Subject: Driverless sweeper for a logistics park

We are an integrator and need a battery-driven, driverless outdoor sweeper for one customer's logistics park. Night staff can no longer keep the yards clean. We load our own maps and routes, and expect to take 60 machines a year. We aim to pay about 32,000 euros each.

It should clear a path at least 950 mm wide at 4 km/h, along kerbs too, and take in drinks cans (66 mm thick) as well as grit and leaves. The bin should hold 40 litres and 25 kg. Yard ramps rise 8%, and shallow humps stand 20 mm high. Expect rain and -20 to 50 °C.

Gates are 1.2 m wide. Our van's lift takes 1.6 m of length and 200 kg empty, and the van door is 2.1 m high. Drivers must see a warning light over parked cars, so at least 1.5 m up.

One charge should last six hours at a mean draw of 450 W. The site's docks charge 48 V batteries without contact. Their transmitter is 175 mm square, centred 535 mm above the ground, on an arm no wider than itself.

People walk in these yards. Detection of persons in the forward direction must reach PL d under ISO 13849-1, and stop buttons must be within reach.

The cleaners on site have no tools. They must be able to empty the bin and change the main brush and the dust filter. Our technicians need to reach all control electronics by taking off one cover, and the control room wants live pictures of all four sides.

The designer's answer:

## What the yard asks of the machine

With 25 kg in the bin I design for 260 kg gross. On an 8% ramp that needs 260 × 9.81 × 0.08 = 204 N, plus about 51 N of rolling drag at 2%, so 255 N before the brushes take their share.

The worst blow is a kerb at full speed. At 1.26 m/s the machine carries 0.5 × 260 × 1.26² = 206 J. If tyre and frame give 40 mm, the front wheel sees about 5.2 kN on average; the peak can be higher and is to be tested. That case sizes the steering.

## Where the dirt travels

A cross roller sweeps, and two side brushes feed it. The bin could stand ahead of the roller, but there it would take the place of the steered wheel and the side brushes, and would have to be emptied past them. I put it at the rear, between the driven wheels. The roller carries dirt up a curved hood and throws it back over the axle. The bin's nose reaches forward at 212 mm, 7 mm above the gear case, whose top is at 205 mm. This keeps the machine short.

The roller is 260 mm in diameter, 500 mm long and turns at 450 rpm, so its tips run at 6.1 m/s. The side brushes are 420 mm across and lean 5 degrees outward, so the kerb side touches the ground. They span 1,078 mm.

A flap across the tunnel's front keeps dust in and swings up to leave 80 mm for cans. A round nose guards the front wheel and turns litter into a lane of about 160 mm on each side.

## Three wheels and one driven axle

Two separately driven wheels with a castor would need two gearmotors, two brakes and two drivers. One bought transaxle with a differential needs only one brake and one large driver, the steered wheel gets by with a small 100 W motor, and three wheels always stand. The transaxle gives 24 N m per wheel, or 48 / 0.15 = 320 N. That leaves 65 N for brush drag on the ramp; the short-time peak is about double.

Turning the front wheel at rest takes about 0.8 × 1,040 N × 25 mm = 21 N m. The 100 W steering motor gives 0.32 × 25 × 4 × 0.8 = 26 N m through its gearbox and a spur pair.

The kerb blow bends the steering shaft where it enters the lower bearing: 5,200 × 0.145 = 754 N m on 25 mm diameter would be about 490 MPa. S355 would yield, so the shaft is 42CrMo4. If the blow peaks at twice the average, as in a spring, that would yield too at 980 MPa, so the shaft is 30 mm thick, in two 30206 taper bearings: 980 × (25 / 30)³ = 567 MPa. The shaft's 40 mm seal seat needs a bar slightly thicker than that, and quenched and tempered 42CrMo4 of that size yields at 650 MPa or more; the notch at the bearing's shoulder and repeated blows are still to be added to that sum. The fork's crown and the frame tubes must stand the same 10.4 kN, which is still to be calculated. An 8 mm S355 plate welded between four frame tubes takes the blow from the head tube, so the deck's 3 mm sheet doesn't have to.

## Brushes that give way

Roller and side brushes each hang on a 20 mm cross shaft in acetal bushes; nylon would swell in the wet. A self-locking 750 N actuator on a 70 mm lever sets each height, with about 51 N m. The roller group needs at most 14 kg × 9.81 × 0.19 = 26 N m. Cross pins in wider holes let the brushes ride up: the roller by 190 × sin 8.5° = 28 mm, enough for the humps.

The roller motor gives 2.1 N m, and a 20:80 belt makes that 8 N m. Each side brush has a 90 W gearmotor with 6 N m.

A side brush yields inward to a kerb against a spring. At a knock from ahead the whole shaft turns on in its lever against a tension spring, until the brush discs lie on the ground, and the actuator is spared.

## Sheet metal at sixty a year

A moulded body would look smoother, but if its tools cost 60,000 euros, the first year's machines carry 1,000 euros each. The price aim therefore settles the process: laser-cut, folded and welded sheet, sawn tube, and turned or milled parts, with printed nylon only for a few odd shapes such as the belt guard.

Frame, bin and arms are mostly S235, with S355 tubes. The body is 2 mm aluminium: a wall 3.8 m round and 592 mm high weighs 12 kg, against 36 kg in steel. Large sheets that hands touch get their edges broken before coating.

## Emptying, brushes and filter without tools

The bin hangs by its rim in acetal rails. A toggle latch lifts it into a foam gasket; opened, the bin sinks and rolls out on four rollers. The rear two are sprung by 35 mm, so that a hump doesn't lift the driven wheels.

The roller leaves through the left side: four thumb screws free a hatch, a ball lock pin frees the arm, four more free the tunnel door. Since no tool bars the way to a roller that turns at 450 rpm, a steel flag on the hatch stands under a safety sensor in the deck: with the hatch off, both contactors stay open and all drives stand still. The filter hangs on four knobs and drops out through the empty bin bay. The battery slides out through a sealed door on the right.

## Seeing people and stopping

A laser scanner on the nose watches the way ahead, with contact strips behind and below it. I estimate 0.84 m to stop from full speed on a wet 10% slope, against a planned field of 1.2 m. Ice grips less than that, so speed and field for frost must be worked out, and the stop measured. Scanner, strips, three stop buttons, steering encoder and the sensors of bin and hatch go to one safety relay. A stop button drops two contactors in series and lets the brake close.

## Bought units and wiring

Motors, drivers, battery, sensors, latch, wheels and brushes are bought. Computer, drivers and safety relay share one tray on rubber mounts under the roof. Cables drop through sealed glands in the deck, with slack loops at the moving arms; the bin carries none.

## Order of assembly

The frame is welded and coated first. The cross shafts slide in from the side, through levers that go in from below like the actuators. The roller's drive side, transaxle and steering head follow. Blower and tray are set on the deck, the fitted body is lowered over them, and the roof follows. Wheels, side brushes, covers, roller, battery and bin come last.

## Check against the brief

- Path of 950 mm: met, 1,078 mm. How clean it leaves the foot of a kerb is to be tested. Gate of 1.2 m: met, 61 mm free on each side.
- 4 km/h: met, 4.5 km/h at 80 rpm.
- Length of 1.6 m: met, 1,405 mm from latch grip to nose strip. Height of 2.1 m: met, 1,839 mm. Light at 1.5 m: met, its lens starts at 1,747 mm.
- 200 kg empty: missed. I estimate 233 kg; the steel frame is the price of cheap welding. Frame, bin and covers must become aluminium, save for the steel plate and tubes round the steering head, which are then bolted in. That must shed 34 kg: 33 now over and about 1 for the rear scanner; strength, price and final weight are to be worked out.
- Bin of 40 litres: to be tested. It has about 52 litres to the brim, but only about 26 lie below its open front; the rest must stay heaped. 25 kg is the load it is designed for; whether rim, rails and latch carry it has yet to be calculated.
- Cans: the opening is met at 80 mm; carrying them over the roller is to be tested.
- 8% ramp: to be tested with brush drag. Humps: met by the float where they run across the whole lane; the bin's front rollers are only 20 mm off the floor, so a bump between the wheels can touch them; they must be raised, or sprung like the rear two.
- Six hours: 48 × 75 / 450 = 8 h from a new, warm battery. Frost and age are to be tested. With 60 Ah, a fifth lost to age would leave 5.1 h; with 75 Ah it leaves 48 × 75 × 0.8 / 450 = 6.4 h. Frost may then take only 6% more, so the battery leaves the dock warm; whether it stays warm enough at -20 °C is to be tested.
- Rain and -20 to 50 °C: to be tested. The battery mustn't be charged below freezing, so it has a heater, fed by the dock before charging starts and again before each run in frost.
- Dock: met in height and room. The receiver is centred at 535 mm, and the bin's handle leaves 465 mm between its legs. Charging from the site's own transmitter is to be tested.
- PL d: scanner, encoder and relay are rated for it; the whole chain is to be calculated and tested. Stop buttons: met, two at the rear, 910 mm up, and one in front at 840 mm.
- Changes without tools: met for bin, roller and filter. Side brushes still need a key.
- Electronics under one cover: met, by 16 roof screws. A flap servo with its own driver would put that under the deck, so it is bought without one and driven from the tray; the blower's built-in driver lies open under the same roof. Pictures of four sides: met, one camera on each; sending them live through the mobile router is to be tried on site.
- 32,000 euros: not costed; the parts list must be priced before release. Sheet metal without moulds, the single transaxle and bought units serve it.

Weak spots remain. A low, fixed obstacle that the sensors miss can still bend a side arm at full speed, so arm and relief spring must be calculated for that blow, and the arm strengthened if it fails. No scanner guards the rear, so the controller holds reversing to 0.3 m/s. That can still crush someone at the dock, so protection to the rear is missed: a second safety scanner must guard it. Its place is to be worked out, because the bin's handle stands in its view and rolls out with the bin. Its field must pass under the dock's arm and end short of what carries it; that room is to be measured on site. The latch's cushioned keeper is no stock part and is made to drawing. The weld under the steering shaft could crack as it cools, so the shaft is preheated to 250 °C and cools slowly; a load test is still to be done.

## Too heavy for the lift, blind to the rear

The model that follows has neither the lower weight nor the rear scanner. Its release waits for both.

design.py (build123d, millimetres) builds the pieces and their assembly, and ends with product, the parts list, where each made piece names the folder of its shop programs. Its other words: bodies: what moves as one, the first standing still; joins: how the copies of a body hold; joints: a tree, each at 0 in the pose drawn; stops: copies that meet at the end of a range; loops: pins that close a linkage; couples: gears, screws, belts and cables; followers: pushed along until they touch; rolls: how it runs on the floor; springs: their two ends; cables: drawn only; order: each copy with the way it comes from, and how far; show: about six seconds of the product at work; along: threaded on before the wire is fixed; pushed: stays until it is moved on; bends: pressed aside as the other moves; carries: the load of its use; yearly: how many are made in a year; spec: the ratings, loads, sizes and flows of such a product; drives: what moves each axis. Part 1 of 5:

FILE: design.py
"""Driverless yard sweeper: three wheels, a cross roller, two side brushes and a pull-out rear bin."""

import math

from build123d import *


# Deck and frame. The origin lies on the floor under the deck's rear edge; the robot drives toward +y.
DECK_W, DECK_L, DECK_Z, DECK_T, DECK_RIM = 810, 1200, 360, 3, 57
TUBE, TUBE_WALL, TUBE_END = 30, 2, 6  # square tubes under the deck
CROSS_Y, BRACE_X = (21, 500, 990, 1150), 75  # cross tubes, and the braces beside the steering head
BAY, PLATE_T = 257, 4  # half the room between the chassis plates
UNDER = DECK_Z - DECK_T
TUBE_Z = UNDER - TUBE
PLATE_X = BAY + PLATE_T
SEALS = {  # places in the deck, then x, y and diameter of the hole for each cable
    "Actuator cable seal": ([(-55, 935)], [(-4, -4, 5), (-4, 4, 5), (4, 0, 5)]),
    "Roller cable seal": ([(-15, 935)], [(0, 0, 10)]),
    "Nose cable seal": ([(25, 935)], [(-4, -4, 7), (5, -4, 5), (5, 4, 5), (-4, 5, 4)]),
    "Axle cable seal": ([(-284, 470)], [(0, -4, 9), (0, 5, 6)]),
    "Bin cable seal": ([(284, 470)], [(0, 0, 5)]),
    "Side cable seal": ([(-343, 910), (343, 910)], [(0, -4, 6), (0, 5, 3.5)]),
    "Rear cable seal": ([(-330, 90), (330, 90)], [(-4, 0, 3.5), (4, 0, 3.5)]),
}
GROMMET_HOLE, TRAY_GROMMETS = 25, [SEALS[f"{name} cable seal"][0][0] for name in ("Actuator", "Roller", "Nose")]
DRAINS, DRAIN_D = [(x, y) for x in (-345, 345) for y in (56, 1144)], 6
SONAR_X, SONAR_Z = (-386, -290, 290, 386), 329
FRONT_SONAR_X, FRONT_SONAR_Z = (-310, -110, 110, 310), 430
EDGE_BREAK = 0.3  # chamfer on the cut edges of the large sheets that a hand meets, milled before coating and not drawn
STEM, STEM_HOLE, SMALL_STEM, SMALL_HOLE, BUTTON_STEM = 18, 18.5, 12, 12.5, 22  # threaded stems of the panel fittings

# Nose: a contact strip across the deck, and ahead of the front wheel a round guard that turns litter aside, with a second strip and the safety scanner
BUMPER_Z, BUMPER_SCREWS, BUMPER_DROP = 322, (-370, -160, -35, 35, 160, 370), 7  # screws and plug lie this far under a strip's middle
TOE_Y, TOE_R, TOE_T, TOE_LAP, TOE_LOW, TOE_Z, SHELF_Z, NOSE_CHEEK_T = 1234, 66, 3, 30, 45, 68, 99, 4  # y of the round's centre
TOE_ARC, TOE_SCREWS = 150, (-50, 50)  # degrees round the nose
SCANNER_Y, SCANNER_W, SCANNER_SCREWS = 1246, 80, [(x, y) for x in (-30, 30) for y in (-28, 28)]
BUMPER_SCREW_Z, TOE_SCREW_Z = BUMPER_Z - BUMPER_DROP, TOE_Z - BUMPER_DROP

# Side covers
COVER_T, COVER_LOW, COVER_TOP, COVER_FOLD = 1.5, 55, 340, 144
COVER_REAR, COVER_FRONT = 165, 830  # ends of the lower edge
COVER_X = DECK_W / 2 - DECK_T
COVER_SCREWS, COVER_SCREW_Z = (60, 330, 600, 870, 1140), 320
NOTCH_W, NOTCH_Z = 150, 190
SIDE_SONAR = (990, 255)
STAYS, STAY_D, STAY_THREAD = ((180, 198), (512, 283), (835, 80)), 14, 11  # posts from the chassis plates
STAY_L = COVER_X - COVER_T - PLATE_X
HATCH_Y, HATCH_TOP, HATCH_LAP, HATCH_PIVOT_R, HATCH_EARS = (526, 822), 288, 12, 30, (508, 846, 64)  # the roller's way out through the left cover
HATCH_NUTS = ((STAYS[1][0], STAYS[2][1]), (STAYS[2][0], STAYS[1][1]))  # its other two screws go into the stays
HATCH_SCREWS = (*STAYS[1:], *HATCH_NUTS)
HATCH_SENSOR, HATCH_SENSOR_LOW, HATCH_FLAG = (-343, 560), 288, (80, 40, 280)  # a sensor hangs from the deck over a flag on the hatch: length, width and z

AXLE_Y, WHEEL_D, WHEEL_W, WHEEL_X = 380, 300, 80, 305
AXLE_Z = WHEEL_D / 2
AXLE_END, WHEEL_SEAT, WHEEL_HUB, RIM_D = 297, 20, 57, 190
PAD_Z, PAD_T, PAD_L, PAD_BOLTS = 178, 12, 110, 38
PAD_X = (PLATE_X + AXLE_END) / 2

# Steering
STEER_Y, STEER_RANGE, FRONT_D, FRONT_W = 1070, 70, 200, 60
FORK_GAP, CHEEK_T, CROWN_Z, CROWN_T, CROWN_L = 72, 6, 212, 10, 80
TAPER_BORE, TAPER_D, TAPER_T = 30, 62, 17.25  # 30206 tapered roller bearing
LOWER_CONE_Z, UPPER_CUP_Z, SHAFT_TOP = 245, 350, 405
HEAD_D, HEAD_FLANGE, HEAD_FLANGE_T, HEAD_PCD, HEAD_LOW, HEAD_TOP = 76, 112, 14, 94, 234, 365
HEAD_PLATE_T = 8  # welded between the brace and cross tubes
HEAD_SEAT = UNDER - HEAD_PLATE_T
SEAL_SEAT, SEAL_T, SEAL_LEAD = 40, 7, 3  # DIN 3760 shaft seal under the lower bearing, and the cone that leads its lip on
CONE_SEAT = (TAPER_BORE - 0.01, LOWER_CONE_Z, HEAD_TOP)  # g6: as in a wheel hub, the cups are tight, the cones slide on, and the nut clamps them
MODULE, GEAR_TEETH, PINION_TEETH, BACKLASH = 2, 72, 18, 0.25
GEAR_BORE, GEAR_W, GEAR_TOP, PINION_W, PINION_Z = 22, 16, 392, 20, 375
GEAR_Z = UPPER_CUP_Z + TAPER_T
CENTRES = MODULE * (GEAR_TEETH + PINION_TEETH) / 2
GEAR_HOLE, GEAR_PCD, RELIEF, RELIEF_D, MAGNET, MAGNET_T = 24, 88, 3, 17.6, 12, 6
STOP_R, STOP_PIN, STOP_PIN_L, STEER_KEY_Z, STEER_KEY_L = 55, 10, 35, 378, 20
STOP_PIN_HOLE = STOP_PIN - 0.03
BRIDGE_T, BRIDGE_H, BRIDGE_W, BRIDGE_LEGS, BRIDGE_FOOT = 4, 50, 140, (-88, 136), 40
BRIDGE_SCREWS = [(x, y) for x in (BRIDGE_LEGS[0] - 26, BRIDGE_LEGS[1] + 26) for y in (-45, 45)]
BRIDGE_DOWELS, DOWEL_HOLE = [(BRIDGE_LEGS[0] - 26, 0), (BRIDGE_LEGS[1] + 26, 15)], 4.1
BRIDGE_TOP = DECK_Z + BRIDGE_H + BRIDGE_T
ENCODER_SCREWS = ((0, -25), (0, 25))

# Shaft ends and mounting faces of the bought motors
MOTOR_SHAFT, MOTOR_SEAT, MOTOR_PILOT = 14, 20, 40
STEER_MOTOR_PCD, ROLLER_MOTOR_PCD, BRUSH_MOTOR_PCD = 56, 68, 72
KEYS = {14: (5, 2.3), 20: (6, 2.8), 22: (6, 2.8)}  # DIN 6885: width, and depth in the hub

# Roller, its tunnel and its lift
ROLLER_Y, ROLLER_Z, ROLLER_D, ROLLER_L, ROLLER_CORE, SQUARE = 660, 140, 260, 500, 70, 25
ROLLER_ARM, ROLLER_RANGE, ROLLER_FLOAT = 190, (-6.5, 12), 8.5  # from 31 above the floor to 29 of wear; it floats 28 up from any setting
PIVOT_Y = ROLLER_Y + ROLLER_ARM
ARM_X, ARM_T, ARM_PIVOT_R, ARM_ROLLER_R, ARM_MOTOR_R = 273, 6, 30, 47, 49
PADDLE_R, PADDLE_ARC, FELT_W, FELT_DRAIN = 40, (-27, 10), 10, 30  # each arm covers the slot in its door, and wipes a felt
BEARING_BORE, BEARING_D, BEARING_W, BEARING_X = 20, 47, 20.6, 260  # 3204 double-row ball bearing
HOUSING_D, HOUSING_FLANGE, HOUSING_FLANGE_T, HOUSING_PCD, HOUSING_X = 58, 86, 5, 72, 259
BELT_PITCH, BIG_TEETH, SMALL_TEETH, BELT_W, BELT_CENTRES, BELT_SLOPE = 5, 80, 20, 15, 270.8, 18  # HTD 800-5M
PULLEY_X, RING_SHOULDER, END_DISC_D = 288, 27, 56
ROLLER_KEY_X, ROLLER_KEY_L = 297.5, 16
STUB_L, STUB_LEAD = 60, 6  # the square ends that carry the brush, and their lead-in
JOURNALS = [(BEARING_BORE + 0.01, ROLLER_L / 2, BEARING_X + BEARING_W), (BEARING_BORE - 0.02, BEARING_X + BEARING_W, PULLEY_X + MOTOR_SEAT - 0.5)]  # the bearing is tight, the pulley slides
IDLER_JOURNAL = (*JOURNALS[0][:2], BEARING_X + BEARING_W - 0.5)
GUARD_R, GUARD_T, GUARD_H, GUARD_POSTS = (70, 24), 2, 32, ((84, 1), (204.5, 66.5))  # posts: ahead of the roller's axis, and above it
GUARD_MOTOR_R, GUARD_CAP, GUARD_CAP_H = 45, 32, (42.5, 36.5)  # room for the motor's screws, and for those in the shafts' ends
MOTOR_Y = ROLLER_Y + BELT_CENTRES * math.cos(math.radians(BELT_SLOPE))
MOTOR_Z = ROLLER_Z + BELT_CENTRES * math.sin(math.radians(BELT_SLOPE))
TUNNEL_T, TUNNEL_REAR, TUNNEL_FRONT, TUNNEL_LOW, WALL_TOP, HOOD_R = 1.5, 520, 805, 40, 211, 138
MOUTH = 232  # half the opening toward the bin
RUBBER_T, SKIRT_LOW, SKIRT_TOP, SKIRT_SCREW_Z = 3, 4, 68, 55
STRIP_T, STRIP_W = 3, 20
LONG_STRIP, LONG_SCREWS, SHORT_STRIP, SHORT_SCREWS = 460, (-210, -70, 70, 210), 280, (-120, -80, 80, 120)
TUNNEL_MID = (TUNNEL_REAR + TUNNEL_FRONT) / 2
DOOR_T, DOOR_R, DOOR_HALF, DOOR_KNEE, DOOR_TOP, DOOR_EAR = 2, 134, 142, 235, 284, (162, 62)  # the roller brush is drawn out through the left door
FELT_T = ARM_X - PLATE_X - DOOR_T
DOOR_SCREWS = [(TUNNEL_MID + s * y, z) for s in (-1, 1) for y, z in ((153.5, 52), (108, 248))]

# Litter flap across the tunnel's whole front
FLAP_X, FLAP_T, FLAP_GAP, FLAP_Y, FLAP_Z, FLAP_OPEN = 152, 2, 1, 821, 112, 80
FLAP_W, FLAP_LOW, FLAP_TOP, FLAP_EAR_R, HOOD_LOW = 506, 42, 92, 14, 86
FLAP_FACE = TUNNEL_FRONT + FLAP_GAP + FLAP_T
FLAP_LUG_T, FLAP_SHOULDER, HORN_PCD, HORN_T = 6, 10, 19, 7
SERVO_SCREWS = [(x, z) for x in (18, 66) for z in (-6, 30)]  # from the flap's ear and its axis

# Cross shafts, levers and actuators, common to both lifts
SHAFT_D, HUB_D, HUB_SEAT, HUB_L, LEVER, LEVER_T, CROSS_PIN, CLEVIS_PIN = 20, 34, 28, 31, 70, 5, 6, 8
HUB_BORE = SHAFT_D + 0.1  # slides on the plated shaft, so it is reamed after welding
ARM_HUB_X = ARM_X + ARM_T - LEVER_T + HUB_L / 2
LOCK_GRIP, LOCK_BALL = 35, 3  # the idler arm comes off its shaft by a ball lock pin
LOCK_BALL_Z = -LOCK_GRIP - 0.5
FLOAT_HOLE = 8.5  # a brush hangs by a cross pin in this wider hole, and rides up over a hump
BUSH_D, BUSH_FLANGE, BUSH_FLANGE_T, BUSH_PCD, END_FLOAT = 30, 56, 6, 44, 0.8
ROLLER_LIFT_X, BRUSH_LIFT_X, ANCHOR_Y = -190, -130, 1110
ACTUATOR_Z = ROLLER_Z + LEVER
LIFT_Y, LIFT_Z, LIFT_RANGE, BRUSH_FLOAT = 840, ACTUATOR_Z + LEVER, (-12, 2), 8.2
RELIEF_HOLE, BRUSH_GIVE = 10, 13.7  # at a knock from ahead the brushes' shaft turns on in its lever, against a spring, until their discs lie on the ground
RELIEF_HUB_X, RELIEF_RAKE, RELIEF_EYE, RELIEF_SEAT, HOOK_PLAY = -77, 38, 10, 36, 1.5
RELIEF_X, RELIEF_Y = RELIEF_HUB_X - (HUB_L - LEVER_T) / 2, LIFT_Y + RELIEF_RAKE
RELIEF_L, RELIEF_OUTER, RELIEF_WIRE, RELIEF_COILS, RELIEF_FREE = 250, 32, 4.5, 30, 186  # 430 to 650 N

# Side brushes. Their heights are those before each leans outward about its knuckle.
BRUSH_X, BRUSH_Y, BRUSH_D, BRUSH_LOW, DISC_D, DISC_Z, DISC_T, TUFTS = 350, 1105, 420, 47, 210, 118, 15, 30
BRUSH_ARM, CAMBER = BRUSH_Y - LIFT_Y, 5
PIVOT_PINS, LIFT_PINS = (-ARM_HUB_X, ARM_HUB_X, ROLLER_LIFT_X), (BRUSH_LIFT_X, -BRUSH_X, BRUSH_X, RELIEF_HUB_X)
SPACER_D, SPACER_WALL, END_THREAD, LIFT_THREAD = 25, 2, 17, 8
BRUSH_HUB_TOP, BRUSH_HUB_FLANGE, BRUSH_HUB_T, BRUSH_PCD, BRUSH_PILOT = 174, 90, 10, 66, 30
KNUCKLE_D, KNUCKLE_H, KINGPIN, KINGPIN_LOW, SWING = 44, 44, 16, 183, 10
KNUCKLE_BORE, KNUCKLE_FACE, KNUCKLE_SPOT, KNUCKLE_FLANGE, KNUCKLE_PLAY = 23, 15.5, 31, 1.5, 0.2  # seats of two flanged bushes
LIFT_END = BRUSH_X + KNUCKLE_FACE + KNUCKLE_FLANGE + KNUCKLE_PLAY
SLEEVE_D, SLEEVE_BORE, SLEEVE_L, SIDE_ARM_Z = 30, 18, 67.6, 184
BUSH_PRESS = 0.05  # the bushes of knuckle and sleeve are this much over size, and their bores close by as much when they are pressed in
STOP_T, TAB = 5, (44, 64)
STOP_Z = LIFT_Z - KNUCKLE_H / 2 - STOP_T
SPRING_X, SPRING_Y, SPRING_L, SPRING_D, SPRING_WIRE, SPRING_FREE, SPRING_COILS = 33, -12, 130, 18, 2.5, 97, 24
SPRING_Z = (STOP_Z + SIDE_ARM_Z + ARM_T) / 2
LOOP_X, LOOP_Y, LOOP_Z, LOOP_DROP = 292, 944, 292, 308  # each motor's cable drops from the deck and bows inward, with slack for lift, float and give

# Bin
BIN_X, BIN_T, BIN_BACK, BIN_LOW, BIN_TOP, BIN_KNEE, BIN_SLOPE = 236, 1.5, -15, 40, 318, 125, 20
BIN_FRONT, NOSE_Y, NOSE_Z = 318, 517, 212  # the nose reaches over the axle
BIN_HEEL = BIN_BACK + (BIN_KNEE - BIN_LOW) * math.tan(math.radians(BIN_SLOPE))
BACK_W, BACK_T = 510, 2
SIDE_HOLES = ((20, 305), (470, 305), (288, 69))  # tooling holes in the bin's sides: two under the rim, and one that is plug welded to the roller's lug
FLOOR_T, BIN_RIM_X, BIN_RIM_T, LIP_Y = 2, 250, 3, 500
RAIL_W, RAIL_H, RAIL_L, RAIL_SCREWS, RAIL_SCREW_Z = 18, 45, 500, (-140, -100, 20, 160, 200), 291
RAIL_Y, RAIL_Z = BIN_BACK + RAIL_L / 2, TUBE_Z - RAIL_H
GROOVE_W, GROOVE_DEPTH, RAIL_POCKET, RAIL_COUNTERBORE, GASKET_T = 5, 14, 8.5, 6, 9
RAMP_Y, BIN_TILT = 475, 0.9  # behind this the grooves' lower flanks fall away
FLARE_Y, FLARE_Z = 125, 288  # and behind this they open to a mouth that picks the bin's nose up
BIN_SENSOR = (497, 255)
HANDLE_D, HANDLE_WALL, HANDLE_X, HANDLE_LOW, HANDLE_TOP, HANDLE_R = 25, 1.5, 245, 96, 688, 75
HANDLE_Y = BIN_BACK - BACK_T - HANDLE_D / 2
CASTOR_D, CASTOR_W, CASTOR_Z, CASTOR_LUG_T = 50, 19.6, 33, 6
FRONT_CASTOR_Z = 45  # two more rollers lie under the axle, where no ramp reaches them
PLUNGER_D, PLUNGER_LOW, PLUNGER_TOP, PLUNGER_TRAVEL, TONGUE_X, TONGUE_TOP = 21, 21, 190, 35, 2, 62  # the rear rollers give way into the handle's legs
PLUNGER_PIN_Z, PLUNGER_SLOT, LEG_PIN_L, LEG_SEAT_H = 150, 6.3, 26, 16
LEG_SPRING_D, LEG_SPRING_WIRE, LEG_SPRING_COILS, LEG_SPRING_FREE, LEG_SPRING_L = 20, 2.5, 36, 200, 155  # 80 to 140 N
LEG_SEAT_Z = PLUNGER_TOP + LEG_SPRING_L
LEG_PINS = (PLUNGER_PIN_Z, LEG_SEAT_Z + LEG_SEAT_H / 2)
CATCH_PIN_L, CATCH_X, CATCH_T, CATCH_PLAY, CATCH_RAMP = 40, 260, 6, 1.5, 30  # the latch lifts the upper pins into two hooks on the deck, which keep the bin from sliding out
LATCH_Y = BIN_BACK - BACK_T
LATCH_PIVOT, TRUNNION, TRUNNION_D, BAIL_X, BAIL_LOW, BAIL_TOP, LATCH_OPEN = (-38, 290), (-34, 258), 10, 14, 238, 366, 100
LATCH_RIVETS = [(x, z) for x in (-23, 23) for z in (248, 297)]
LATCH_HALF, LATCH_EAR = 4.5, 5.1  # half the lever, and half the room between the ears
KEEPER_SCREWS = ((-18, 340), (18, 340))
KEEPER_SEAT = BAIL_TOP - 5.7  # under a hard cushion, which the U-bolt dents by 0.3 with the full bin hanging on it

# Filter and blower. The filter hangs under the deck on four knobs, and drops out through the bin's bay
BOX_W, BOX_L, BOX_H, BOX_T, BOX_Y = 450, 430, 150, 1.5, 260
FILTER_W, FILTER_L, FILTER_H, FILTER_RIM, FILTER_RIM_T, FOAM_T, FOAM_SET = 340, 330, 80, 16, 9, 3, 2
POSTS, LID_SCREWS = ([(s * x, y) for s in (-1, 1) for y in (-140, 140)] for x in (198, 205))
BOX_TOP, FILTER_Z, PLEAT_TOP = DECK_Z + BOX_H, UNDER - FOAM_SET - FILTER_RIM_T, 76
LID_Z, LID_T = BOX_TOP + FOAM_SET, 3
BLOWER_X, BLOWER_PCD, INLET_D, OUTLET_Y, OUTLET_Z, OUTLET_END = -30, 230, 120, -62, 42, -150
GRILLE_SLOT, GRILLE_BAR, GRILLE_SLOTS = 5.5, 3, 13  # no finger passes to the impeller
SHAKER_X, SHAKER_Y, SHAKER_SCREWS = 60, BOX_Y + 95, [(x, y) for x in (-20, 20) for y in (-30, 30)]
BAR_T, BAR_W, BAR_HALF, BAR_MOUNT_X, SHAKER_PAD_T, SHAKER_PRESS = 2, 80, 125, 148, 6, 0.5
BAR_Z = FILTER_Z + PLEAT_TOP - SHAKER_PRESS + SHAKER_PAD_T
LID_SEALS = {"Shaker cable seal": ([(100, BOX_Y + 40)], [(0, 0, 5)])}
HOSE_D, HOSE_R, HOSE_LAP, EXHAUST_X, SPIGOT_L = 70, 80, 25, -312, 38
EXHAUST_Y, HOSE_Z = BOX_Y + OUTLET_Y, LID_Z + LID_T + OUTLET_Z

# Battery and electronics
BATTERY, BATTERY_Y, BATTERY_FOOT = (480, 260, 220), 705, (32, 200, 3)  # a mounting flange at each end
BATTERY_SCREWS = [(BATTERY[0] / 2 + 19, s * 75) for s in (-1, 1)]
BATTERY_PLUG = (24, -100, 170)  # how far plug and main fuse stand out, y and z
PAN_L, PAN_W, PAN_H, PAN_T = 556, 284, 33, 1.5  # as high as the sill of the door
BATTERY_Z = DECK_Z + PAN_H
GUIDE_T, GUIDE_H, GUIDE_LEG, GUIDE_FLARE = 2, 30, 40, (40, 7)
BULKHEAD_W, BULKHEAD_H, BULKHEAD_T, BULKHEAD_FLANGE, BULKHEAD_Y = 600, 280, 2, 32, 168
BULKHEAD_SCREWS, BULKHEAD_SCREW_Y, MOUNT_X, MOUNT_Y, MOUNT_H = (-280, 0, 280), 15, 270, 150, 20
WEB_Z = (3 * BULKHEAD_T, BULKHEAD_H - 3 * BULKHEAD_T)  # the plate that braces the bulkheads on the left, from bend to bend; the battery slides out to the right
TRAY_W, TRAY_REAR, TRAY_FRONT, TRAY_T = 660, 500, 1020, 3
TRAY_Z = DECK_Z + BULKHEAD_H + MOUNT_H + TRAY_T
MODULES = {  # length, width, height, places on the tray, columns and rows of sockets
    "Contactor": (70, 56, 62, [(-220, 570), (-140, 570)], (3, 1)),
    "Supply fuse block": (136, 40, 40, [(250, 524)], (6, 1)),
    "Fuse block": (130, 56, 40, [(250, 600)], (5, 2)),
    "Converter 24 V": (100, 70, 35, [(-35, 570)], (3, 2)),
    "Converter 12 V": (100, 70, 35, [(85, 570)], (3, 2)),
    "Power driver": (150, 100, 45, [(-230, 700), (-60, 700)], (6, 1)),
    "Computer": (200, 140, 60, [(190, 710)], (8, 2)),
    "Small driver": (90, 60, 30, [(-270, 805), (-160, 805), (-50, 805), (-278, 930)], (3, 2)),
    "Safety relay": (134, 92, 60, [(65, 830)], (6, 4)),
    "Sensor hub": (120, 70, 28, [(195, 830)], (4, 3)),
    "Inertial unit": (50, 40, 22, [(-160, 865)], (1, 1)),
    "Ethernet switch": (120, 70, 28, [(108, 950)], (5, 1)),
    "Lidar interface": (80, 46, 26, [(-10, 988)], (3, 1)),
    "Router": (110, 80, 30, [(230, 950)], (3, 1)),
}
SOCKET_W, SOCKET_H, SOCKET_PITCH, WIRING_Z = 18, 10, 22, 810
BOARD_L, BOARD_W, BOARD_T, BOARD_R, BOARD_AT, STANDOFF_H = 140, 100, 1.6, 3, (-160, 945), 12
BOARD_HOLES = [(x, y) for x in (-65, 65) for y in (-45, 45)]
BOARD_PLUGS = {"supply": (-48, -40), "stop": (-27, -40), "blower": (0, -40), "bus": (26, -40), "beacon": (48, -40), "roller lift": (-44, 41), "brush lift": (-12, 41), "shaker": (18, 41), "lamps": (40, 41)}
HEADERS = {"VH": (3.96, ("supply", "stop", "shaker", "roller lift", "brush lift")), "XH": (2.5, ("beacon", "bus", "lamps", "blower"))}  # JST series: pitch, and its plugs from two ways up
WAYS = {name: (series, count, pitch) for series, (pitch, names) in HEADERS.items() for count, name in enumerate(names, 2)}  # no two alike, so no lead fits another's header
PEG_D, PEG_AT = 1.4, (-1.5, 3.4)  # the locating peg of a shrouded VH header, from its pin 1
BOARD_Z = TRAY_Z - TRAY_T + STANDOFF_H

# Body and roof
BODY_W, BODY_Y, BODY_H, BODY_T, BODY_R, BODY_FLANGE = 780, 12, 592, 2, 40, 30
BODY_L, FRONT_LEG = DECK_L - 2 * BODY_Y, 70  # the welded seam lies just behind the front corners
RING_T, BODY_PINS = 3, [(0, 31), (0, DECK_L - 31)]  # the flanges welded into foot and head, and the pins that locate the body
END_SCREWS = [(s * 300, 19) for s in (-1, 1)]  # from the end wall
SIDE_SCREWS = [(s * 371, y) for s in (-1, 1) for y in (138, 438, 738, 1038)]
BODY_SCREWS = [(x, BODY_Y + y) for x, y in END_SCREWS + SIDE_SCREWS] + [(x, DECK_L - BODY_Y - y) for x, y in END_SCREWS]
MIDDLE_SCREWS = [(s * 90, y) for s in (-1, 1) for y in (19, BODY_L - 19)]  # two more at each end of the roof
ROOF_SCREWS = BODY_SCREWS + [(x, BODY_Y + y) for x, y in MIDDLE_SCREWS]
SEAL_FOAM, SEAL_SET, SEAL_SPACER = 6, 4, 10  # EPDM foam, and the washers in it that the screws clamp
BODY_Z = DECK_Z + SEAL_SET
BODY_TOP = BODY_Z + BODY_H
ROOF_W, ROOF_L, ROOF_T, ROOF_Z = 810, 1206, 3, BODY_TOP + SEAL_SET
ROOF_TOP = ROOF_Z + ROOF_T
PANELS = {  # x as seen from outside, z, width, height and thickness on the wall; the window behind it
    "Display": (0, 825, 255, 125, 8, (220, 90)),
    "Charging socket": (261, 846, 152, 76, 8, (118, 44)),
    "Charging pad": (0, 535, 175, 175, 22, (24, 24)),
    "Depth camera": (0, 560, 170, 56, 20, (130, 24)),  # on the front wall
    "Filter fan": (-215, 560, 180, 180, 22, (126, 126)),
    "Air outlet": (215, 790, 180, 180, 22, (126, 126)),
    "Isolator": (400, 720, 84, 84, 8, (56, 56)),  # y and z on the right wall
}
REAR_PANELS, FRONT_PANELS, FAN_D, FAN_DEPTH, SOCKET_DEPTH, ISOLATOR_DEPTH = list(PANELS)[:3], list(PANELS)[3:6], 116, 44, 55, 62
RESET_AT, KEY_AT, FRONT_BUTTON_Z = (315, 720), (260, 720), 840  # on the right wall, and a third stop button on the front wall
ACCESS_AT, ACCESS_W, ACCESS_H, ACCESS_LAP, ACCESS_T = (675, 591), 370, 398, 22, 3  # the door to battery and fuses in the right wall
ACCESS_SCREWS = [(i * (ACCESS_W + ACCESS_LAP) / 2, k * (ACCESS_H + ACCESS_LAP) / 2) for i in (-1, 0, 1) for k in (-1, 0, 1) if i or k]
STOP_BUTTON_X, CAMERA_Z, SIDE_CAMERA_Y, METER_AT, DOCK_CAMERA_Z = 322, 910, 622, (-249, 821), 417
METER_STEM, DOCK_STEM, DOCK_CABLE_Y = 20, 12, 39  # the docking camera's short stem leaves its cable room to turn behind the filter box
LAMP_Z, SADDLE_T = 882, 5
DOME_Y, DOME_D, DOME_H, DOME_T, DOME_FLAT, DOME_HOLE, DOME_PCD = 800, 520, 60, 1.5, 130, 70, 96
SEAT_H, LIDAR_D, LIDAR_BASE, LIDAR_WINDOW, LIDAR_DOWELS, LIDAR_PLUG = 32, 103, 27, 40, 40, 24
DOME_SPACER_D, DOME_SPACER_WALL, SEAT_POCKET, SEAT_WEB, SEAT_THREAD, PLUG_HOLE = 14, 3, 14, 8, 14, 16
SEAT_Z = ROOF_TOP + DOME_H
LIDAR_Z = SEAT_Z + SEAT_H
CAP_D, CAP_T, CAP_PCD = 140, 2, 70  # sun cap of the lidar
POLE_Y, POLE_D, POLE_WALL, POLE_TOP, COLLAR_D, COLLAR_H = 68, 30, 2, 1663, 42, 42
FOOT_W, FOOT_L, FOOT_T, FOOT_SCREWS = 124, 70, 8, [(x, y) for x in (-48, 48) for y in (-16, 22)]
ADAPTOR_H, ADAPTOR_THREAD, BEACON_BASE, BEACON_LENS, BEACON_D = 28, 16, 56, 92, 92
ANTENNA_AT = (-38, 165)
DOUBLER_W, DOUBLER_L, DOUBLER_Y = 360, 250, BODY_Y + BODY_FLANGE + 2  # bonded under the roof round the mast
ROOF_SEALS = {"Mast cable seal": ([(0, POLE_Y)], [(0, 0, 5)]), "Lidar cable seal": ([(0, DOME_Y - LIDAR_PLUG)], [(0, 0, 7)])}
DECK_NUTS = {  # clinch nuts under the deck, by their thread
    5: [(x, BATTERY_Y + s * (BULKHEAD_Y + BULKHEAD_SCREW_Y)) for s in (-1, 1) for x in BULKHEAD_SCREWS],
    6: [(x, STEER_Y + y) for x, y in BRIDGE_SCREWS],
}

PITCH = {3: 0.5, 4: 0.7, 5: 0.8, 6: 1, 8: 1.25, 10: 1.5, 12: 1.75, 16: 2, 18: 1, 20: 1.5, 22: 1.5}
CLEAR = {3: 3.4, 4: 4.5, 5: 5.5, 6: 6.6, 8: 9, 10: 11}
CLINCH_HOLE, POST_HOLE, STANDOFF_HOLE, SHOULDER_THREAD = {5: 6.4, 6: 8.7}, 8.7, 4.2, 9.5
UP, DOWN, RIGHT, LEFT, AHEAD, BACK = (0, 0, 1), (0, 0, -1), (1, 0, 0), (-1, 0, 0), (0, 1, 0), (0, -1, 0)
SIDES = (-1, 1)
CUT = Mode.SUBTRACT


# Places, sketches and features that many pieces share


def at(x=0, y=0, z=0, way=UP, spin=0):
    """A place whose z axis points that way; where that is level, its y axis points up."""
    x_dir = (1, 0, 0) if way[2] else (-way[1], way[0], 0)
    return Plane((x, y, z), x_dir=x_dir, z_dir=way).location * Rot(0, 0, spin)


def polar(r, angle, centre=(0, 0)):
    return centre[0] + r * math.cos(math.radians(angle)), centre[1] + r * math.sin(math.radians(angle))


def circle_of(pcd, count, start=0, centre=(0, 0)):
    return [polar(pcd / 2, start + 360 * k / count, centre) for k in range(count)]


def corners_of(width, height, inset):
    return [(i * (width / 2 - inset), k * (height / 2 - inset)) for i in SIDES for k in SIDES]


def outline(points, radius=0):
    """A polygon, its corners rounded if a radius is given."""
    area = sum(a[0] * b[1] - a[1] * b[0] for a, b in zip(points, [*points[1:], points[0]]))
    with BuildSketch(mode=Mode.PRIVATE) as sketch:
        Polygon(*(points if area > 0 else points[::-1]), align=None)
        if radius:
            fillet(sketch.vertices(), radius)
    return sketch.sketch


def link(a, ra, b, rb):
    """Two circles and the tangents between them."""
    heading = math.degrees(math.atan2(b[1] - a[1], b[0] - a[0]))
    side = math.degrees(math.acos((ra - rb) / math.dist(a, b)))
    with BuildSketch(mode=Mode.PRIVATE) as sketch:
        with BuildLine():
            rear = ThreePointArc(polar(ra, heading + side, a), polar(-ra, heading, a), polar(ra, heading - side, a))
            nose = ThreePointArc(polar(rb, heading - side, b), polar(rb, heading, b), polar(rb, heading + side, b))
            Line(rear @ 1, nose @ 0)
            Line(nose @ 1, rear @ 0)
        make_face()
    return sketch.sketch


def strip(line, t, r):
    """The section of a bent sheet: t thick to the left of the line, with inside radius r."""
    line = [Vector(p) for p in line]
    ways = [(b - a).normalized() for a, b in zip(line, line[1:])]
    lefts = [Vector(-w.Y, w.X) for w in (ways[0], *ways, ways[-1])]
    other = [p + (m + n) * (t / (1 + m.dot(n))) for p, m, n in zip(line, lefts, lefts[1:])]
    with BuildSketch(mode=Mode.PRIVATE) as sketch:
        Polygon(*line, *other[::-1], align=None)
        for k in range(1, len(line) - 1):
            inner, outer = (other[k], line[k]) if ways[k - 1].cross(ways[k]).Z > 0 else (line[k], other[k])
            fillet(sketch.vertices().sort_by_distance(inner)[0], r)
            fillet(sketch.vertices().sort_by_distance(outer)[0], r + t)
    return sketch.sketch


def steps(rows, edge, inside=False):
    """Radius and height along rows of (diameter, from, to), with the corners that stand out chamfered."""
    sign, points = -1 if inside else 1, []
    for k, (d, low, high) in enumerate(rows):
        r = d / 2
        rises = [sign * (d - rows[j][0]) / 2 if 0 <= j < len(rows) else 9 for j in (k - 1, k + 1)]
        first, last = (min(edge, rise / 2) if rise > 0.9 else 0 for rise in rises)
        points += [(r - sign * first, low), (r, low + first)] if first else [(r, low)]
        points += [(r, high - last), (r - sign * last, high)] if last else [(r, high)]
    return points


def spun(points, mode=Mode.ADD, place=Location()):
    """Revolves an outline of (radius, height) about the z axis of a place."""
    return revolve(place * Plane.XZ.location * outline(points), Axis(place.position, Plane(place).z_dir), mode=mode)


def turned(outside, bore=None, edge=0.5):
    """A round body from rows of (diameter, from, to), outside and in the bore."""
    inner = steps(bore, edge, True) if bore else [(0, outside[0][1]), (0, outside[-1][2])]
    spun(steps(outside, edge) + inner[::-1])


def block(xs, ys, zs, radius=0, mode=Mode.ADD):
    extrude(Pos(0, 0, zs[0]) * outline([(xs[0], ys[0]), (xs[1], ys[0]), (xs[1], ys[1]), (xs[0], ys[1])], radius), zs[1] - zs[0], UP, mode=mode)


def slab(width, length, zs, radius=0, mode=Mode.ADD):
    block((-width / 2, width / 2), (-length / 2, length / 2), zs, radius, mode)


def barrel(d, length, *places, mode=Mode.ADD):
    with Locations(*(places or [Location()])):
        Cylinder(d / 2, length, align=(Align.CENTER, Align.CENTER, Align.MIN), mode=mode)


def holes(d, spots, low, high):
    barrel(d, high - low, *[at(x, y, low) for x, y in spots], mode=CUT)


def blind_thread(d, depth, place):
    """A tapped hole along the z axis of a place, with the tap drill's run-out and point."""
    core, floor = (d - PITCH[d]) / 2, depth + 3 * PITCH[d]
    spun([(0, 0), (d / 2, 0), (d / 2, depth), (core, depth), (core, floor), (0, floor + core * 0.6)], CUT, place)


def keyway(bore, low, high):
    width, depth = KEYS[bore]
    block((0, bore / 2 + depth), (-width / 2, width / 2), (low, high), mode=CUT)


def key_shape(shaft, middle, length, proud, mode=Mode.ADD):
    """A round-ended DIN 6885 key on the +x side of a shaft, or its seat."""
    width, depth = KEYS[shaft]
    floor = shaft / 2 + depth - 0.3 - width
    with BuildSketch(Plane.YZ.offset(floor), mode=Mode.PRIVATE) as sketch:
        with Locations((0, middle)):
            SlotOverall(length, width, rotation=90)
    extrude(sketch.sketch, width + proud, RIGHT, mode=mode)


def flange(a, b, out, fold, height, t, r):
    """Folds a flange on the sheet's edge from a to b, which lie on its outer face where the bend begins."""
    plane = Plane(a, x_dir=out, z_dir=Vector(out).cross(Vector(fold)))
    run = Vector(b) - Vector(a)
    extrude(plane * strip([(-1, 0), (r + t, 0), (r + t, height)], t, r), run.length, run.normalized())


def pan(width, length, height, t, y=0, way=-1):
    """A four-sided pan with closed corners; its outer face lies on z = 0 and its walls point up or down."""
    x0, y0, wall = width / 2 - 2 * t, length / 2 - 2 * t, sorted((way * 2 * t, way * height))
    block((-x0, x0), (y - y0, y + y0), sorted((0, way * t)))
    for s in SIDES:
        flange((s * x0, y - y0, 0), (s * x0, y + y0, 0), (s, 0, 0), (0, 0, way), height, t, t)
        flange((-x0, y + s * y0, 0), (x0, y + s * y0, 0), (0, s, 0), (0, 0, way), height, t, t)
        block(sorted((s * (x0 + t), s * width / 2)), (y - length / 2, y + length / 2), wall)
        block((-x0 - t + 0.4, x0 + t - 0.4), sorted((y + s * (y0 + t), y + s * length / 2)), wall)


def involute(teeth, phase):
    """The outline of a 20 degree spur gear, with a tooth at the phase angle."""
    pitch = MODULE * teeth / 2
    base, tip, root = pitch * math.cos(math.radians(20)), pitch + MODULE, pitch - 1.25 * MODULE
    roll = lambda r: math.degrees(math.sqrt(r * r / base / base - 1) - math.acos(base / r))
    half = lambda r: math.degrees((math.pi * MODULE / 2 - BACKLASH) / 2 / pitch) + roll(pitch) - roll(r)
    start = max(base, root + 0.7)
    radii = [start + (tip - start) * k / 4 for k in range(5)]
    foot = half(start) + math.degrees(0.45 / root)
    with BuildLine(mode=Mode.PRIVATE) as tooth:
        for s in SIDES:
            Spline(*[polar(r, s * half(r)) for r in radii])
            Polyline(polar(start, s * half(start)), polar(root + 0.5, s * half(start)), polar(root, s * foot))
        Line(polar(tip, -half(tip)), polar(tip, half(tip)))
        Line(polar(root, foot), polar(root, 360 / teeth - foot))
    return Face(Wire([edge.rotate(Axis.Z, phase + 360 * k / teeth) for k in range(teeth) for edge in tooth.edges()]))


# Frame


def make_deck():
    """The seams and bend reliefs at its four corners are welded shut with the frame, and ground smooth before coating."""
    sonar_z = SONAR_Z - DECK_Z
    with BuildPart() as deck:
        pan(DECK_W, DECK_L, DECK_RIM, DECK_T, DECK_L / 2)
        block((-BAY - 1, BAY + 1), (-1, DECK_T + 1), (-DECK_RIM, TUBE_Z - DECK_Z), mode=CUT)  # the bin's doorway
        block((-FILTER_W / 2 - 2, FILTER_W / 2 + 2), (BOX_Y - FILTER_L / 2 - 2, BOX_Y + FILTER_L / 2 + 2), (-DECK_T, 0), 4, CUT)
        holes(POST_HOLE, [(x, BOX_Y + y) for x, y in POSTS], -DECK_T, 0)
        block((-220, 220), (BATTERY_Y - 125, BATTERY_Y + 125), (-DECK_T, 0), 10, CUT)
        holes(HOSE_D + 0.3, [(EXHAUST_X, EXHAUST_Y)], -DECK_T, 0)
        holes(GROMMET_HOLE, [spot for spots, _ in SEALS.values() for spot in spots], -DECK_T, 0)
        holes(HEAD_D + 0.3, [(0, STEER_Y)], -DECK_T, 0)
        holes(CLEAR[8], circle_of(HEAD_PCD, 4, 45, (0, STEER_Y)), -DECK_T, 0)
        holes(4, [(x, STEER_Y + y) for x, y in BRIDGE_DOWELS] + BODY_PINS, -DECK_T, 0)
        holes(CLEAR[5], BODY_SCREWS, -DECK_T, 0)
        holes(STEM_HOLE, [HATCH_SENSOR], -DECK_T, 0)
        holes(DRAIN_D, DRAINS, -DECK_T, 0)
        for d, spots in DECK_NUTS.items():
            holes(CLINCH_HOLE[d], spots, -DECK_T, 0)
        barrel(STEM_HOLE, DECK_T, *[at(x, 0, sonar_z, AHEAD) for x in SONAR_X], mode=CUT)
        barrel(CLINCH_HOLE[5], DECK_T, *[at(x, 0, z - DECK_Z, AHEAD) for x, z in KEEPER_SCREWS], mode=CUT)
        barrel(CLEAR[5], DECK_T, *[at(x, DECK_L, BUMPER_SCREW_Z - DECK_Z, BACK) for x in BUMPER_SCREWS], mode=CUT)
        barrel(SMALL_HOLE, DECK_T, at(0, DECK_L, BUMPER_SCREW_Z - DECK_Z, BACK), mode=CUT)
        barrel(CLEAR[5], DECK_T, *[at(s * COVER_X, y, COVER_SCREW_Z - DECK_Z, (s, 0, 0)) for s in SIDES for y in COVER_SCREWS], mode=CUT)
    return deck.part


def square_tube(length):
    with BuildPart() as tube:
        slab(TUBE, TUBE, (0, length), TUBE_WALL + 1)
        slab(TUBE - 2 * TUBE_WALL, TUBE - 2 * TUBE_WALL, (0, length), 1, CUT)
    return tube.part


def make_long_tube():
    return square_tube(DECK_L - 2 * TUBE_END)


def make_cross_tube():
    return square_tube(2 * (BAY - TUBE))


def make_brace_tube():
    return square_tube(CROSS_Y[3] - CROSS_Y[2] - TUBE)


def make_head_plate():
    """Leads the front wheel's blows from the head tube into the four tubes round it."""
    with BuildPart() as plate:
        slab(2 * BRACE_X - TUBE, CROSS_Y[3] - CROSS_Y[2] - TUBE, (0, HEAD_PLATE_T), 5)
        holes(HEAD_D + 0.3, [(0, 0)], 0, HEAD_PLATE_T)
        holes(CLEAR[8], circle_of(HEAD_PCD, 4, 45), 0, HEAD_PLATE_T)
    return plate.part


def roller_slot(y, z, width):
    """The way of a point of the roller's arms round their pivot, through lift and float."""
    high, low = ROLLER_RANGE[0] - ROLLER_FLOAT, ROLLER_RANGE[1]
    bearing = math.degrees(math.atan2(z - ROLLER_Z, y - PIVOT_Y))
    with BuildSketch(mode=Mode.PRIVATE) as sketch:
        SlotArc(CenterArc((PIVOT_Y, ROLLER_Z), math.hypot(y - PIVOT_Y, z - ROLLER_Z), bearing + high, low - high, mode=Mode.PRIVATE), width)
    return sketch.sketch


def make_chassis_plate():
    """Carries the axle, both cross shafts and the bin rail; the roller passes through its arch."""
    pivot, rear, front = (PIVOT_Y, ROLLER_Z), TUNNEL_MID - DOOR_EAR[0], TUNNEL_MID + DOOR_EAR[0]
    with BuildPart() as plate:
        extrude(outline([(12, UNDER), (12, UNDER - DECK_RIM), (90, PAD_Z), (AXLE_Y + 70, PAD_Z), (rear, 120), (rear, TUNNEL_LOW), (front, TUNNEL_LOW),
                         (front, 60), (846, 68), (900, 105), (1000, 170), (1000, UNDER)], 3), PLATE_T, UP)
        with BuildSketch():
            with Locations((ROLLER_Y, 0)):
                SlotCenterToCenter(2 * ROLLER_Z, 2 * DOOR_R, rotation=90)
        extrude(amount=PLATE_T, mode=CUT)
        extrude(roller_slot(MOTOR_Y, MOTOR_Z, 94), PLATE_T, UP, mode=CUT)
        block((130, 300), (PAD_Z + 40, RAIL_Z - 10), (0, PLATE_T), 20, CUT)
        holes(BUSH_D + 0.2, [pivot, (LIFT_Y, LIFT_Z)], 0, PLATE_T)
        holes(4, circle_of(BUSH_PCD, 3, 30, pivot) + circle_of(BUSH_PCD, 3, 30, (LIFT_Y, LIFT_Z)), 0, PLATE_T)
        holes(4, [(RAIL_Y + y, RAIL_SCREW_Z) for y in RAIL_SCREWS], 0, PLATE_T)
        holes(5, DOOR_SCREWS, 0, PLATE_T)
        holes(CLEAR[5], STAYS, 0, PLATE_T)
        holes(STEM_HOLE, [BIN_SENSOR], 0, PLATE_T)
    return plate.part


def make_tunnel_door():
    """Closes the arch in a chassis plate, and carries a side skirt."""
    half = [(DOOR_EAR[0], TUNNEL_LOW), DOOR_EAR, (DOOR_HALF, DOOR_EAR[1]), (DOOR_HALF, DOOR_KNEE), (DOOR_HALF - DOOR_TOP + DOOR_KNEE, DOOR_TOP)]
    with BuildPart() as door:
        extrude(outline([(TUNNEL_MID + y, z) for y, z in half] + [(TUNNEL_MID - y, z) for y, z in half[::-1]], 5), DOOR_T, UP)
        extrude(roller_slot(ROLLER_Y, ROLLER_Z, HOUSING_D + 6), DOOR_T, UP, mode=CUT)
        holes(CLEAR[5], DOOR_SCREWS, 0, DOOR_T)
        holes(CLINCH_HOLE[5], [(TUNNEL_MID + y, SKIRT_SCREW_Z) for y in SHORT_SCREWS], 0, DOOR_T)
    return door.part


def make_slot_felt():
    """Fills the gap between a door and its arm all round the slot; what gets in falls out at its foot."""
    t, drain = FELT_T, polar(ROLLER_ARM, 180 + ROLLER_RANGE[1], (PIVOT_Y, ROLLER_Z))
    with BuildPart() as felt:
        extrude(roller_slot(ROLLER_Y, ROLLER_Z, HOUSING_D + 6 + 2 * FELT_W), t, UP)
        extrude(roller_slot(ROLLER_Y, ROLLER_Z, HOUSING_D + 6), t, UP, mode=CUT)
        block((TUNNEL_REAR, TUNNEL_FRONT), (0, SKIRT_TOP + 0.5), (0, t), mode=CUT)
        block((drain[0] - FELT_DRAIN / 2, drain[0] + FELT_DRAIN / 2), (0, drain[1]), (0, t), mode=CUT)
    return felt.part


def make_nose_cheek():
    """Hangs under a brace tube, clear of the steered wheel, and takes a kerb's blow into the frame."""
    rim, shelf, toe, heel = DECK_L - DECK_T, SHELF_Z - TOE_T, TOE_Y - 8, STEER_Y + 90
    with BuildPart() as cheek:
        extrude(outline([(STEER_Y - 40, TUBE_Z), (rim, TUBE_Z), (rim, shelf), (toe, shelf), (toe, TOE_LOW), (heel, TOE_LOW), (heel, 135)]), NOSE_CHEEK_T, UP)
        holes(70, [(STEER_Y + 70, 262)], 0, NOSE_CHEEK_T)
    return cheek.part


def make_nose_plate():
    """The scanner's shelf, on the cheeks and the band."""
    r = TOE_R + NOSE_CHEEK_T
    with BuildPart() as plate:
        block((-r, r), (DECK_L - DECK_T, TOE_Y), (0, TOE_T))
        barrel(2 * r, TOE_T, at(0, TOE_Y))
        block((-r, r), (TOE_Y - r, DECK_L - DECK_T), (0, TOE_T), mode=CUT)
        holes(CLEAR[4], [(x, SCANNER_Y + y) for x, y in SCANNER_SCREWS], 0, TOE_T)
    return plate.part


def on_toe(angle, r=TOE_R):
    """A place on the round nose that points outward; the angle counts from straight ahead."""
    return Rot(0, 0, angle) * at(0, r, TOE_SCREW_Z, AHEAD)


def make_nose_band():
    """Rolled to a half round, whose centre is the origin; its ends lap inside the cheeks."""
    inner, top = TOE_R - TOE_T, SHELF_Z - TOE_T
    with BuildPart() as band:
        revolve(Plane.XZ * outline([(inner, TOE_LOW), (TOE_R, TOE_LOW), (TOE_R, top), (inner, top)]), Axis.Z, 180)
        for s in SIDES:
            block(sorted((s * inner, s * TOE_R)), (-TOE_LAP, 0), (TOE_LOW, top))
        barrel(CLEAR[5], 3 * TOE_T, *[on_toe(angle, TOE_R - 2 * TOE_T) for angle in TOE_SCREWS], mode=CUT)
        barrel(SMALL_HOLE, 3 * TOE_T, on_toe(0, TOE_R - 2 * TOE_T), mode=CUT)
    return band.part


def make_axle_pad():
    with BuildPart() as pad:
        slab(AXLE_END - PLATE_X, PAD_L, (0, PAD_T))
        holes(10, [(0, s * PAD_BOLTS) for s in SIDES], 0, PAD_T)
    return pad.part

def make_actuator_lug():
    y, z = CROSS_Y[3] - ANCHOR_Y, TUBE_Z - ACTUATOR_Z
    with BuildPart() as lug:
        extrude(outline([(0, -12), (y + TUBE / 2, 30), (y + TUBE / 2, z), (y - TUBE / 2, z), (-11, 4)]), LEVER_T, UP)
        barrel(25, LEVER_T)
        holes(CLEVIS_PIN + 0.2, [(0, 0)], 0, LEVER_T)
    return lug.part


def spring_eye(x, y):
    """A round tongue that reaches into a tension spring's hook, and the hole for its wire."""
    barrel(2 * RELIEF_EYE, LEVER_T, at(x, y))
    holes(CLEVIS_PIN, [(x, y)], 0, LEVER_T)


def make_spring_anchor():
    """Hangs under the front cross tube; the relief spring ends at its origin."""
    y, z, half = CROSS_Y[3] - RELIEF_Y - RELIEF_L, TUBE_Z - ACTUATOR_Z, RELIEF_SEAT / 2
    with BuildPart() as anchor:
        extrude(outline([(0, -half), (2 * RELIEF_EYE + 2, -half), (y + TUBE / 2, z), (y - TUBE / 2, z), (0, half)]), LEVER_T, UP)
        spring_eye(HOOK_PLAY, 0)
    return anchor.part


def make_bin_hook():
    """Welded on the deck's rear rim. Its notch takes a pin of the handle from below, and the unlatched bin sinks clear of its tooth.
    An empty bin rides higher on its sprung rollers: the ramp leads its pin under the tooth."""
    z, back, front = LEG_PINS[1], HANDLE_Y - CROSS_PIN / 2 - CATCH_PLAY, HANDLE_Y + CROSS_PIN
    tip, roof, weld = z - CROSS_PIN / 2, z + CROSS_PIN / 2 + CATCH_PLAY, DECK_Z - 2 * DECK_T
    nose = back - 1.5 - (roof - tip) / math.tan(math.radians(CATCH_RAMP))
    with BuildPart() as hook:
        extrude(outline([(0, TUBE_Z), (0, weld), (-16, roof + 9), (nose + 4, roof + 9), (nose, roof + 5), (nose, roof), (back - 1.5, tip), (back, tip + 1.5), (back, roof), (front, roof),
                         (front, z - 14), (-8, TUBE_Z)]), CATCH_T, UP)
    return hook.part


def make_tunnel_hood():
    with BuildPart() as hood:
        extrude(Plane.YZ * strip([(TUNNEL_FRONT, HOOD_LOW), (TUNNEL_FRONT, TUBE_Z), (CROSS_Y[1] + TUBE / 2 - 2, TUBE_Z)], TUNNEL_T, HOOD_R), BAY, both=True)
        barrel(CLEAR[5], TUNNEL_T, *[at(FLAP_X + x, TUNNEL_FRONT, FLAP_Z + z, BACK) for x, z in SERVO_SCREWS], mode=CUT)
    return hood.part


def make_tunnel_wall():
    """The roller throws over it into the bin; its ears close the gaps beside the bin's nose."""
    with BuildPart() as wall:
        block((-BAY, BAY), (TUNNEL_LOW, TUBE_Z - TUNNEL_T), (0, TUNNEL_T))
        block((-MOUTH, MOUTH), (WALL_TOP, DECK_Z), (0, TUNNEL_T), 2, CUT)
        holes(CLINCH_HOLE[5], [(x, SKIRT_SCREW_Z) for x in LONG_SCREWS], 0, TUNNEL_T)
    return wall.part


def skirt(length, screws):
    with BuildPart() as rubber:
        block((-length / 2, length / 2), (SKIRT_LOW - SKIRT_SCREW_Z, SKIRT_TOP - SKIRT_SCREW_Z), (0, RUBBER_T), 2)
        with BuildSketch():
            with Locations(*[(x, 0) for x in screws]):
                SlotOverall(14, CLEAR[5], rotation=90)
        extrude(amount=RUBBER_T, mode=CUT)
    return rubber.part


def make_cross_skirt():
    """One hangs behind the roller, and one on the litter flap."""
    return skirt(2 * BAY - 2, LONG_SCREWS)


def make_side_skirt():
    return skirt(TUNNEL_FRONT - TUNNEL_REAR + 2 * RUBBER_T, SHORT_SCREWS)


def clamp_strip(length, screws):
    with BuildPart() as bar:
        slab(length, STRIP_W, (0, STRIP_T), 2)
        holes(CLEAR[5], [(x, 0) for x in screws], 0, STRIP_T)
    return bar.part


def make_long_clamp_strip():
    return clamp_strip(LONG_STRIP, LONG_SCREWS)


def make_short_clamp_strip():
    return clamp_strip(SHORT_STRIP, SHORT_SCREWS)


def make_litter_flap():
    """Swings forward and up, and lets cans and leaves in to the whole length of the roller."""
    with BuildPart() as flap:
        block((-FLAP_W / 2, FLAP_W / 2), (FLAP_LOW, FLAP_TOP), (0, FLAP_T), 3)
        holes(CLINCH_HOLE[5], [(x, SKIRT_SCREW_Z) for x in LONG_SCREWS], 0, FLAP_T)
    return flap.part


def make_flap_ear():
    """The right one is screwed to the servo's horn; the left one carries the pivot."""
    foot, low, top = FLAP_FACE - FLAP_Y, SKIRT_TOP + 2 - FLAP_Z, FLAP_TOP - FLAP_Z
    with BuildPart() as ear:
        extrude(outline([(foot, low), (foot + 8, low), polar(FLAP_EAR_R, -20), (0, 0), (foot + 2, -6), (foot, top)]), FLAP_T, UP)
        barrel(2 * FLAP_EAR_R, FLAP_T)
        holes(CLEAR[6], [(0, 0)], 0, FLAP_T)
        holes(CLEAR[4], circle_of(HORN_PCD, 3), 0, FLAP_T)
    return ear.part


def make_flap_lug():
    foot = TUNNEL_FRONT - FLAP_Y
    with BuildPart() as lug:
        extrude(outline([(foot, -15), (0, -11), (0, 11), (foot, 15)]), FLAP_LUG_T, UP)
        barrel(22, FLAP_LUG_T)
        holes(8.2, [(0, 0)], 0, FLAP_LUG_T)
    return lug.part


def make_flap_servo():
    """Its output lies on the z axis, and its back is screwed to the hood."""
    back = TUNNEL_FRONT - FLAP_Y
    with BuildPart() as case:
        block((back, -back), (-14, 40), (HORN_T + 1, 76), 3)
        barrel(14, 10, at(0, 40, 30, AHEAD))  # plug
        holes(12.1, [(0, 0)], 0, 28)
        barrel(5, 9, *[at(back, y, z, RIGHT) for z, y in SERVO_SCREWS], mode=CUT)
    return case.part


def make_servo_horn():
    with BuildPart() as horn:
        turned([(27, 0, HORN_T), (12, HORN_T, 27.9)], edge=0.3)
        holes(4, circle_of(HORN_PCD, 3), 0, HORN_T)
    return horn.part


def make_right_cover():
    """Hangs inside the deck's rim; its sloping rear edge is folded in toward the bin."""
    rim = DECK_Z - DECK_RIM
    top, low = Vector(8, rim - 3), Vector(COVER_REAR, COVER_LOW)
    down = (low - top).normalized()
    with BuildPart() as cover:
        extrude(outline([(top.X, top.Y), (low.X, low.Y), (COVER_FRONT, COVER_LOW), (DECK_L - 12, rim), (DECK_L - 12, COVER_TOP), (12, COVER_TOP)]), COVER_T, DOWN)
        flange(top + down * 2, low - down * 2, (down.Y, -down.X, 0), DOWN, COVER_FOLD, COVER_T, COVER_T)
        block((AXLE_Y - NOTCH_W / 2, AXLE_Y + NOTCH_W / 2), (0, NOTCH_Z), (-COVER_T, 0), 25, CUT)
        holes(CLINCH_HOLE[5], [(y, COVER_SCREW_Z) for y in COVER_SCREWS], -COVER_T, 0)
        holes(STEM_HOLE, [SIDE_SONAR], -COVER_T, 0)
        holes(CLEAR[5], STAYS, -COVER_T, 0)
    return cover.part


def make_left_cover():
    """The right one's mirror image, with an opening for the idler arm, the tunnel door and the roller brush."""
    rear, front, ears = HATCH_EARS
    with BuildPart() as cover:
        add(mirror(make_right_cover(), Plane.XY, mode=Mode.PRIVATE))
        block(HATCH_Y, (0, HATCH_TOP), (0, COVER_T), 8, CUT)
        block((rear, front), (0, ears), (0, COVER_T), mode=CUT)
        extrude(link((PIVOT_Y, ROLLER_Z), HATCH_PIVOT_R, (ROLLER_Y, ROLLER_Z), ARM_ROLLER_R + 4), COVER_T, UP, mode=CUT)
        holes(CLINCH_HOLE[5], HATCH_NUTS, 0, COVER_T)
    return cover.part


def make_roller_hatch():
    """Lies on the left cover, whose lower edge it follows."""
    rear, front, top = STAYS[1][0] - HATCH_LAP, PIVOT_Y + HATCH_PIVOT_R + HATCH_LAP, HATCH_TOP + HATCH_LAP
    slope = (DECK_Z - DECK_RIM - COVER_LOW) / (DECK_L - 12 - COVER_FRONT)
    with BuildPart() as hatch:
        extrude(outline([(rear, COVER_LOW), (COVER_FRONT, COVER_LOW), (front, COVER_LOW + slope * (front - COVER_FRONT)), (front, top), (rear, top)], 6), COVER_T, UP)
        holes(CLEAR[5], HATCH_SCREWS, 0, COVER_T)
    return hatch.part


def make_hatch_flag():
    """Stands inside the hatch, under the sensor that hangs from the deck."""
    length, width, _ = HATCH_FLAG
    with BuildPart() as flag:
        block((0, length), (-width / 2, width / 2), (0, COVER_T), 3)
    return flag.part


def make_cover_stay():
    with BuildPart() as stay:
        barrel(STAY_D, STAY_L)
        for end in (at(), at(z=STAY_L, way=DOWN)):
            blind_thread(5, STAY_THREAD, end)
    return stay.part


# Rear axle


def make_transaxle():
    motor = (85, -45)
    with BuildPart() as case:
        barrel(44, 2 * AXLE_END, at(-AXLE_END, way=RIGHT))
        extrude(Plane.YZ.offset(-20) * link((0, 0), 55, motor, 45), 80, RIGHT)
        barrel(88, 160, at(-20, *motor, LEFT))
        barrel(76, 205, at(-20, *motor, LEFT))  # brake and encoder
        barrel(22, 217, at(-20, *motor, LEFT))  # plug
        for s in SIDES:
            block(sorted((s * (PLATE_X + 2), s * AXLE_END)), (-PAD_L / 2, PAD_L / 2), (PAD_Z - AXLE_Z - 12, PAD_Z - AXLE_Z), 4)
            holes(CLEAR[10], [(s * PAD_X, k * PAD_BOLTS) for k in SIDES], 0, PAD_Z - AXLE_Z)
            barrel(25.1, 100, at(s * AXLE_END, way=(-s, 0, 0)), mode=CUT)
    return case.part


def make_half_shaft():
    with BuildPart() as shaft:
        turned([(25, AXLE_END - WHEEL_X - 99.9, 0), (WHEEL_SEAT, 0, WHEEL_HUB - 2), (16, WHEEL_HUB - 2, WHEEL_HUB + 23)])
        key_shape(WHEEL_SEAT, 27, 40, 0)
    return shaft.part


def make_wheel_rim():
    r = RIM_D / 2
    with BuildPart() as rim:
        spun([(WHEEL_SEAT / 2 + 0.02, 0), (22, 0), (22, 34), (r - 4, 34), (r - 4, 4), (r, 4), (r, 34), (r + 6, 34), (r + 6, 40), (r, 40), (r, WHEEL_W - 4), (r - 4, WHEEL_W - 4), (r - 4, 40), (22, 40), (22, WHEEL_HUB), (WHEEL_SEAT / 2 + 0.02, WHEEL_HUB)])
        holes(30, circle_of(120, 5), 34, 40)
        keyway(WHEEL_SEAT, 0, WHEEL_HUB)
    return rim.part


def make_tyre():
    r = WHEEL_D / 2
    with BuildPart() as tyre:
        spun([(RIM_D / 2, 4), (RIM_D / 2 + 15, 0), (r - 16, 0), (r - 5, 4), (r, 14), (r, WHEEL_W - 14), (r - 5, WHEEL_W - 4), (r - 16, WHEEL_W), (RIM_D / 2 + 15, WHEEL_W), (RIM_D / 2, WHEEL_W - 4)])
        holes(RIM_D + 12, [(0, 0)], 34, 40)  # moulded over the rim's rib
        for z in (24, 38, 52):
            spun([(r - 4, z), (r + 1, z), (r + 1, z + 4), (r - 4, z + 4)], CUT)
    return tyre.part


# Steering


def make_front_wheel():
    r, w = FRONT_D / 2, FRONT_W / 2
    with BuildPart() as wheel:
        half = [(10.05, w), (28, w), (32, 8), (66, 8), (72, w), (r - 9, w), (r - 2, w - 4), (r, w - 11)]
        spun([(x, -z) for x, z in half] + half[::-1])
    return wheel.part


def make_wheel_sleeve():
    g, w = FORK_GAP / 2, FRONT_W / 2 + 0.1
    with BuildPart() as sleeve:
        turned([(26, -g, -w), (20, -w, w), (26, w, g)], [(12.2, -g, g)])
    return sleeve.part


def make_fork_crown():
    with BuildPart() as crown:
        slab(FORK_GAP, CROWN_L, (0, CROWN_T))
        holes(TAPER_BORE + 0.3, [(0, 0)], 0, CROWN_T)
    return crown.part
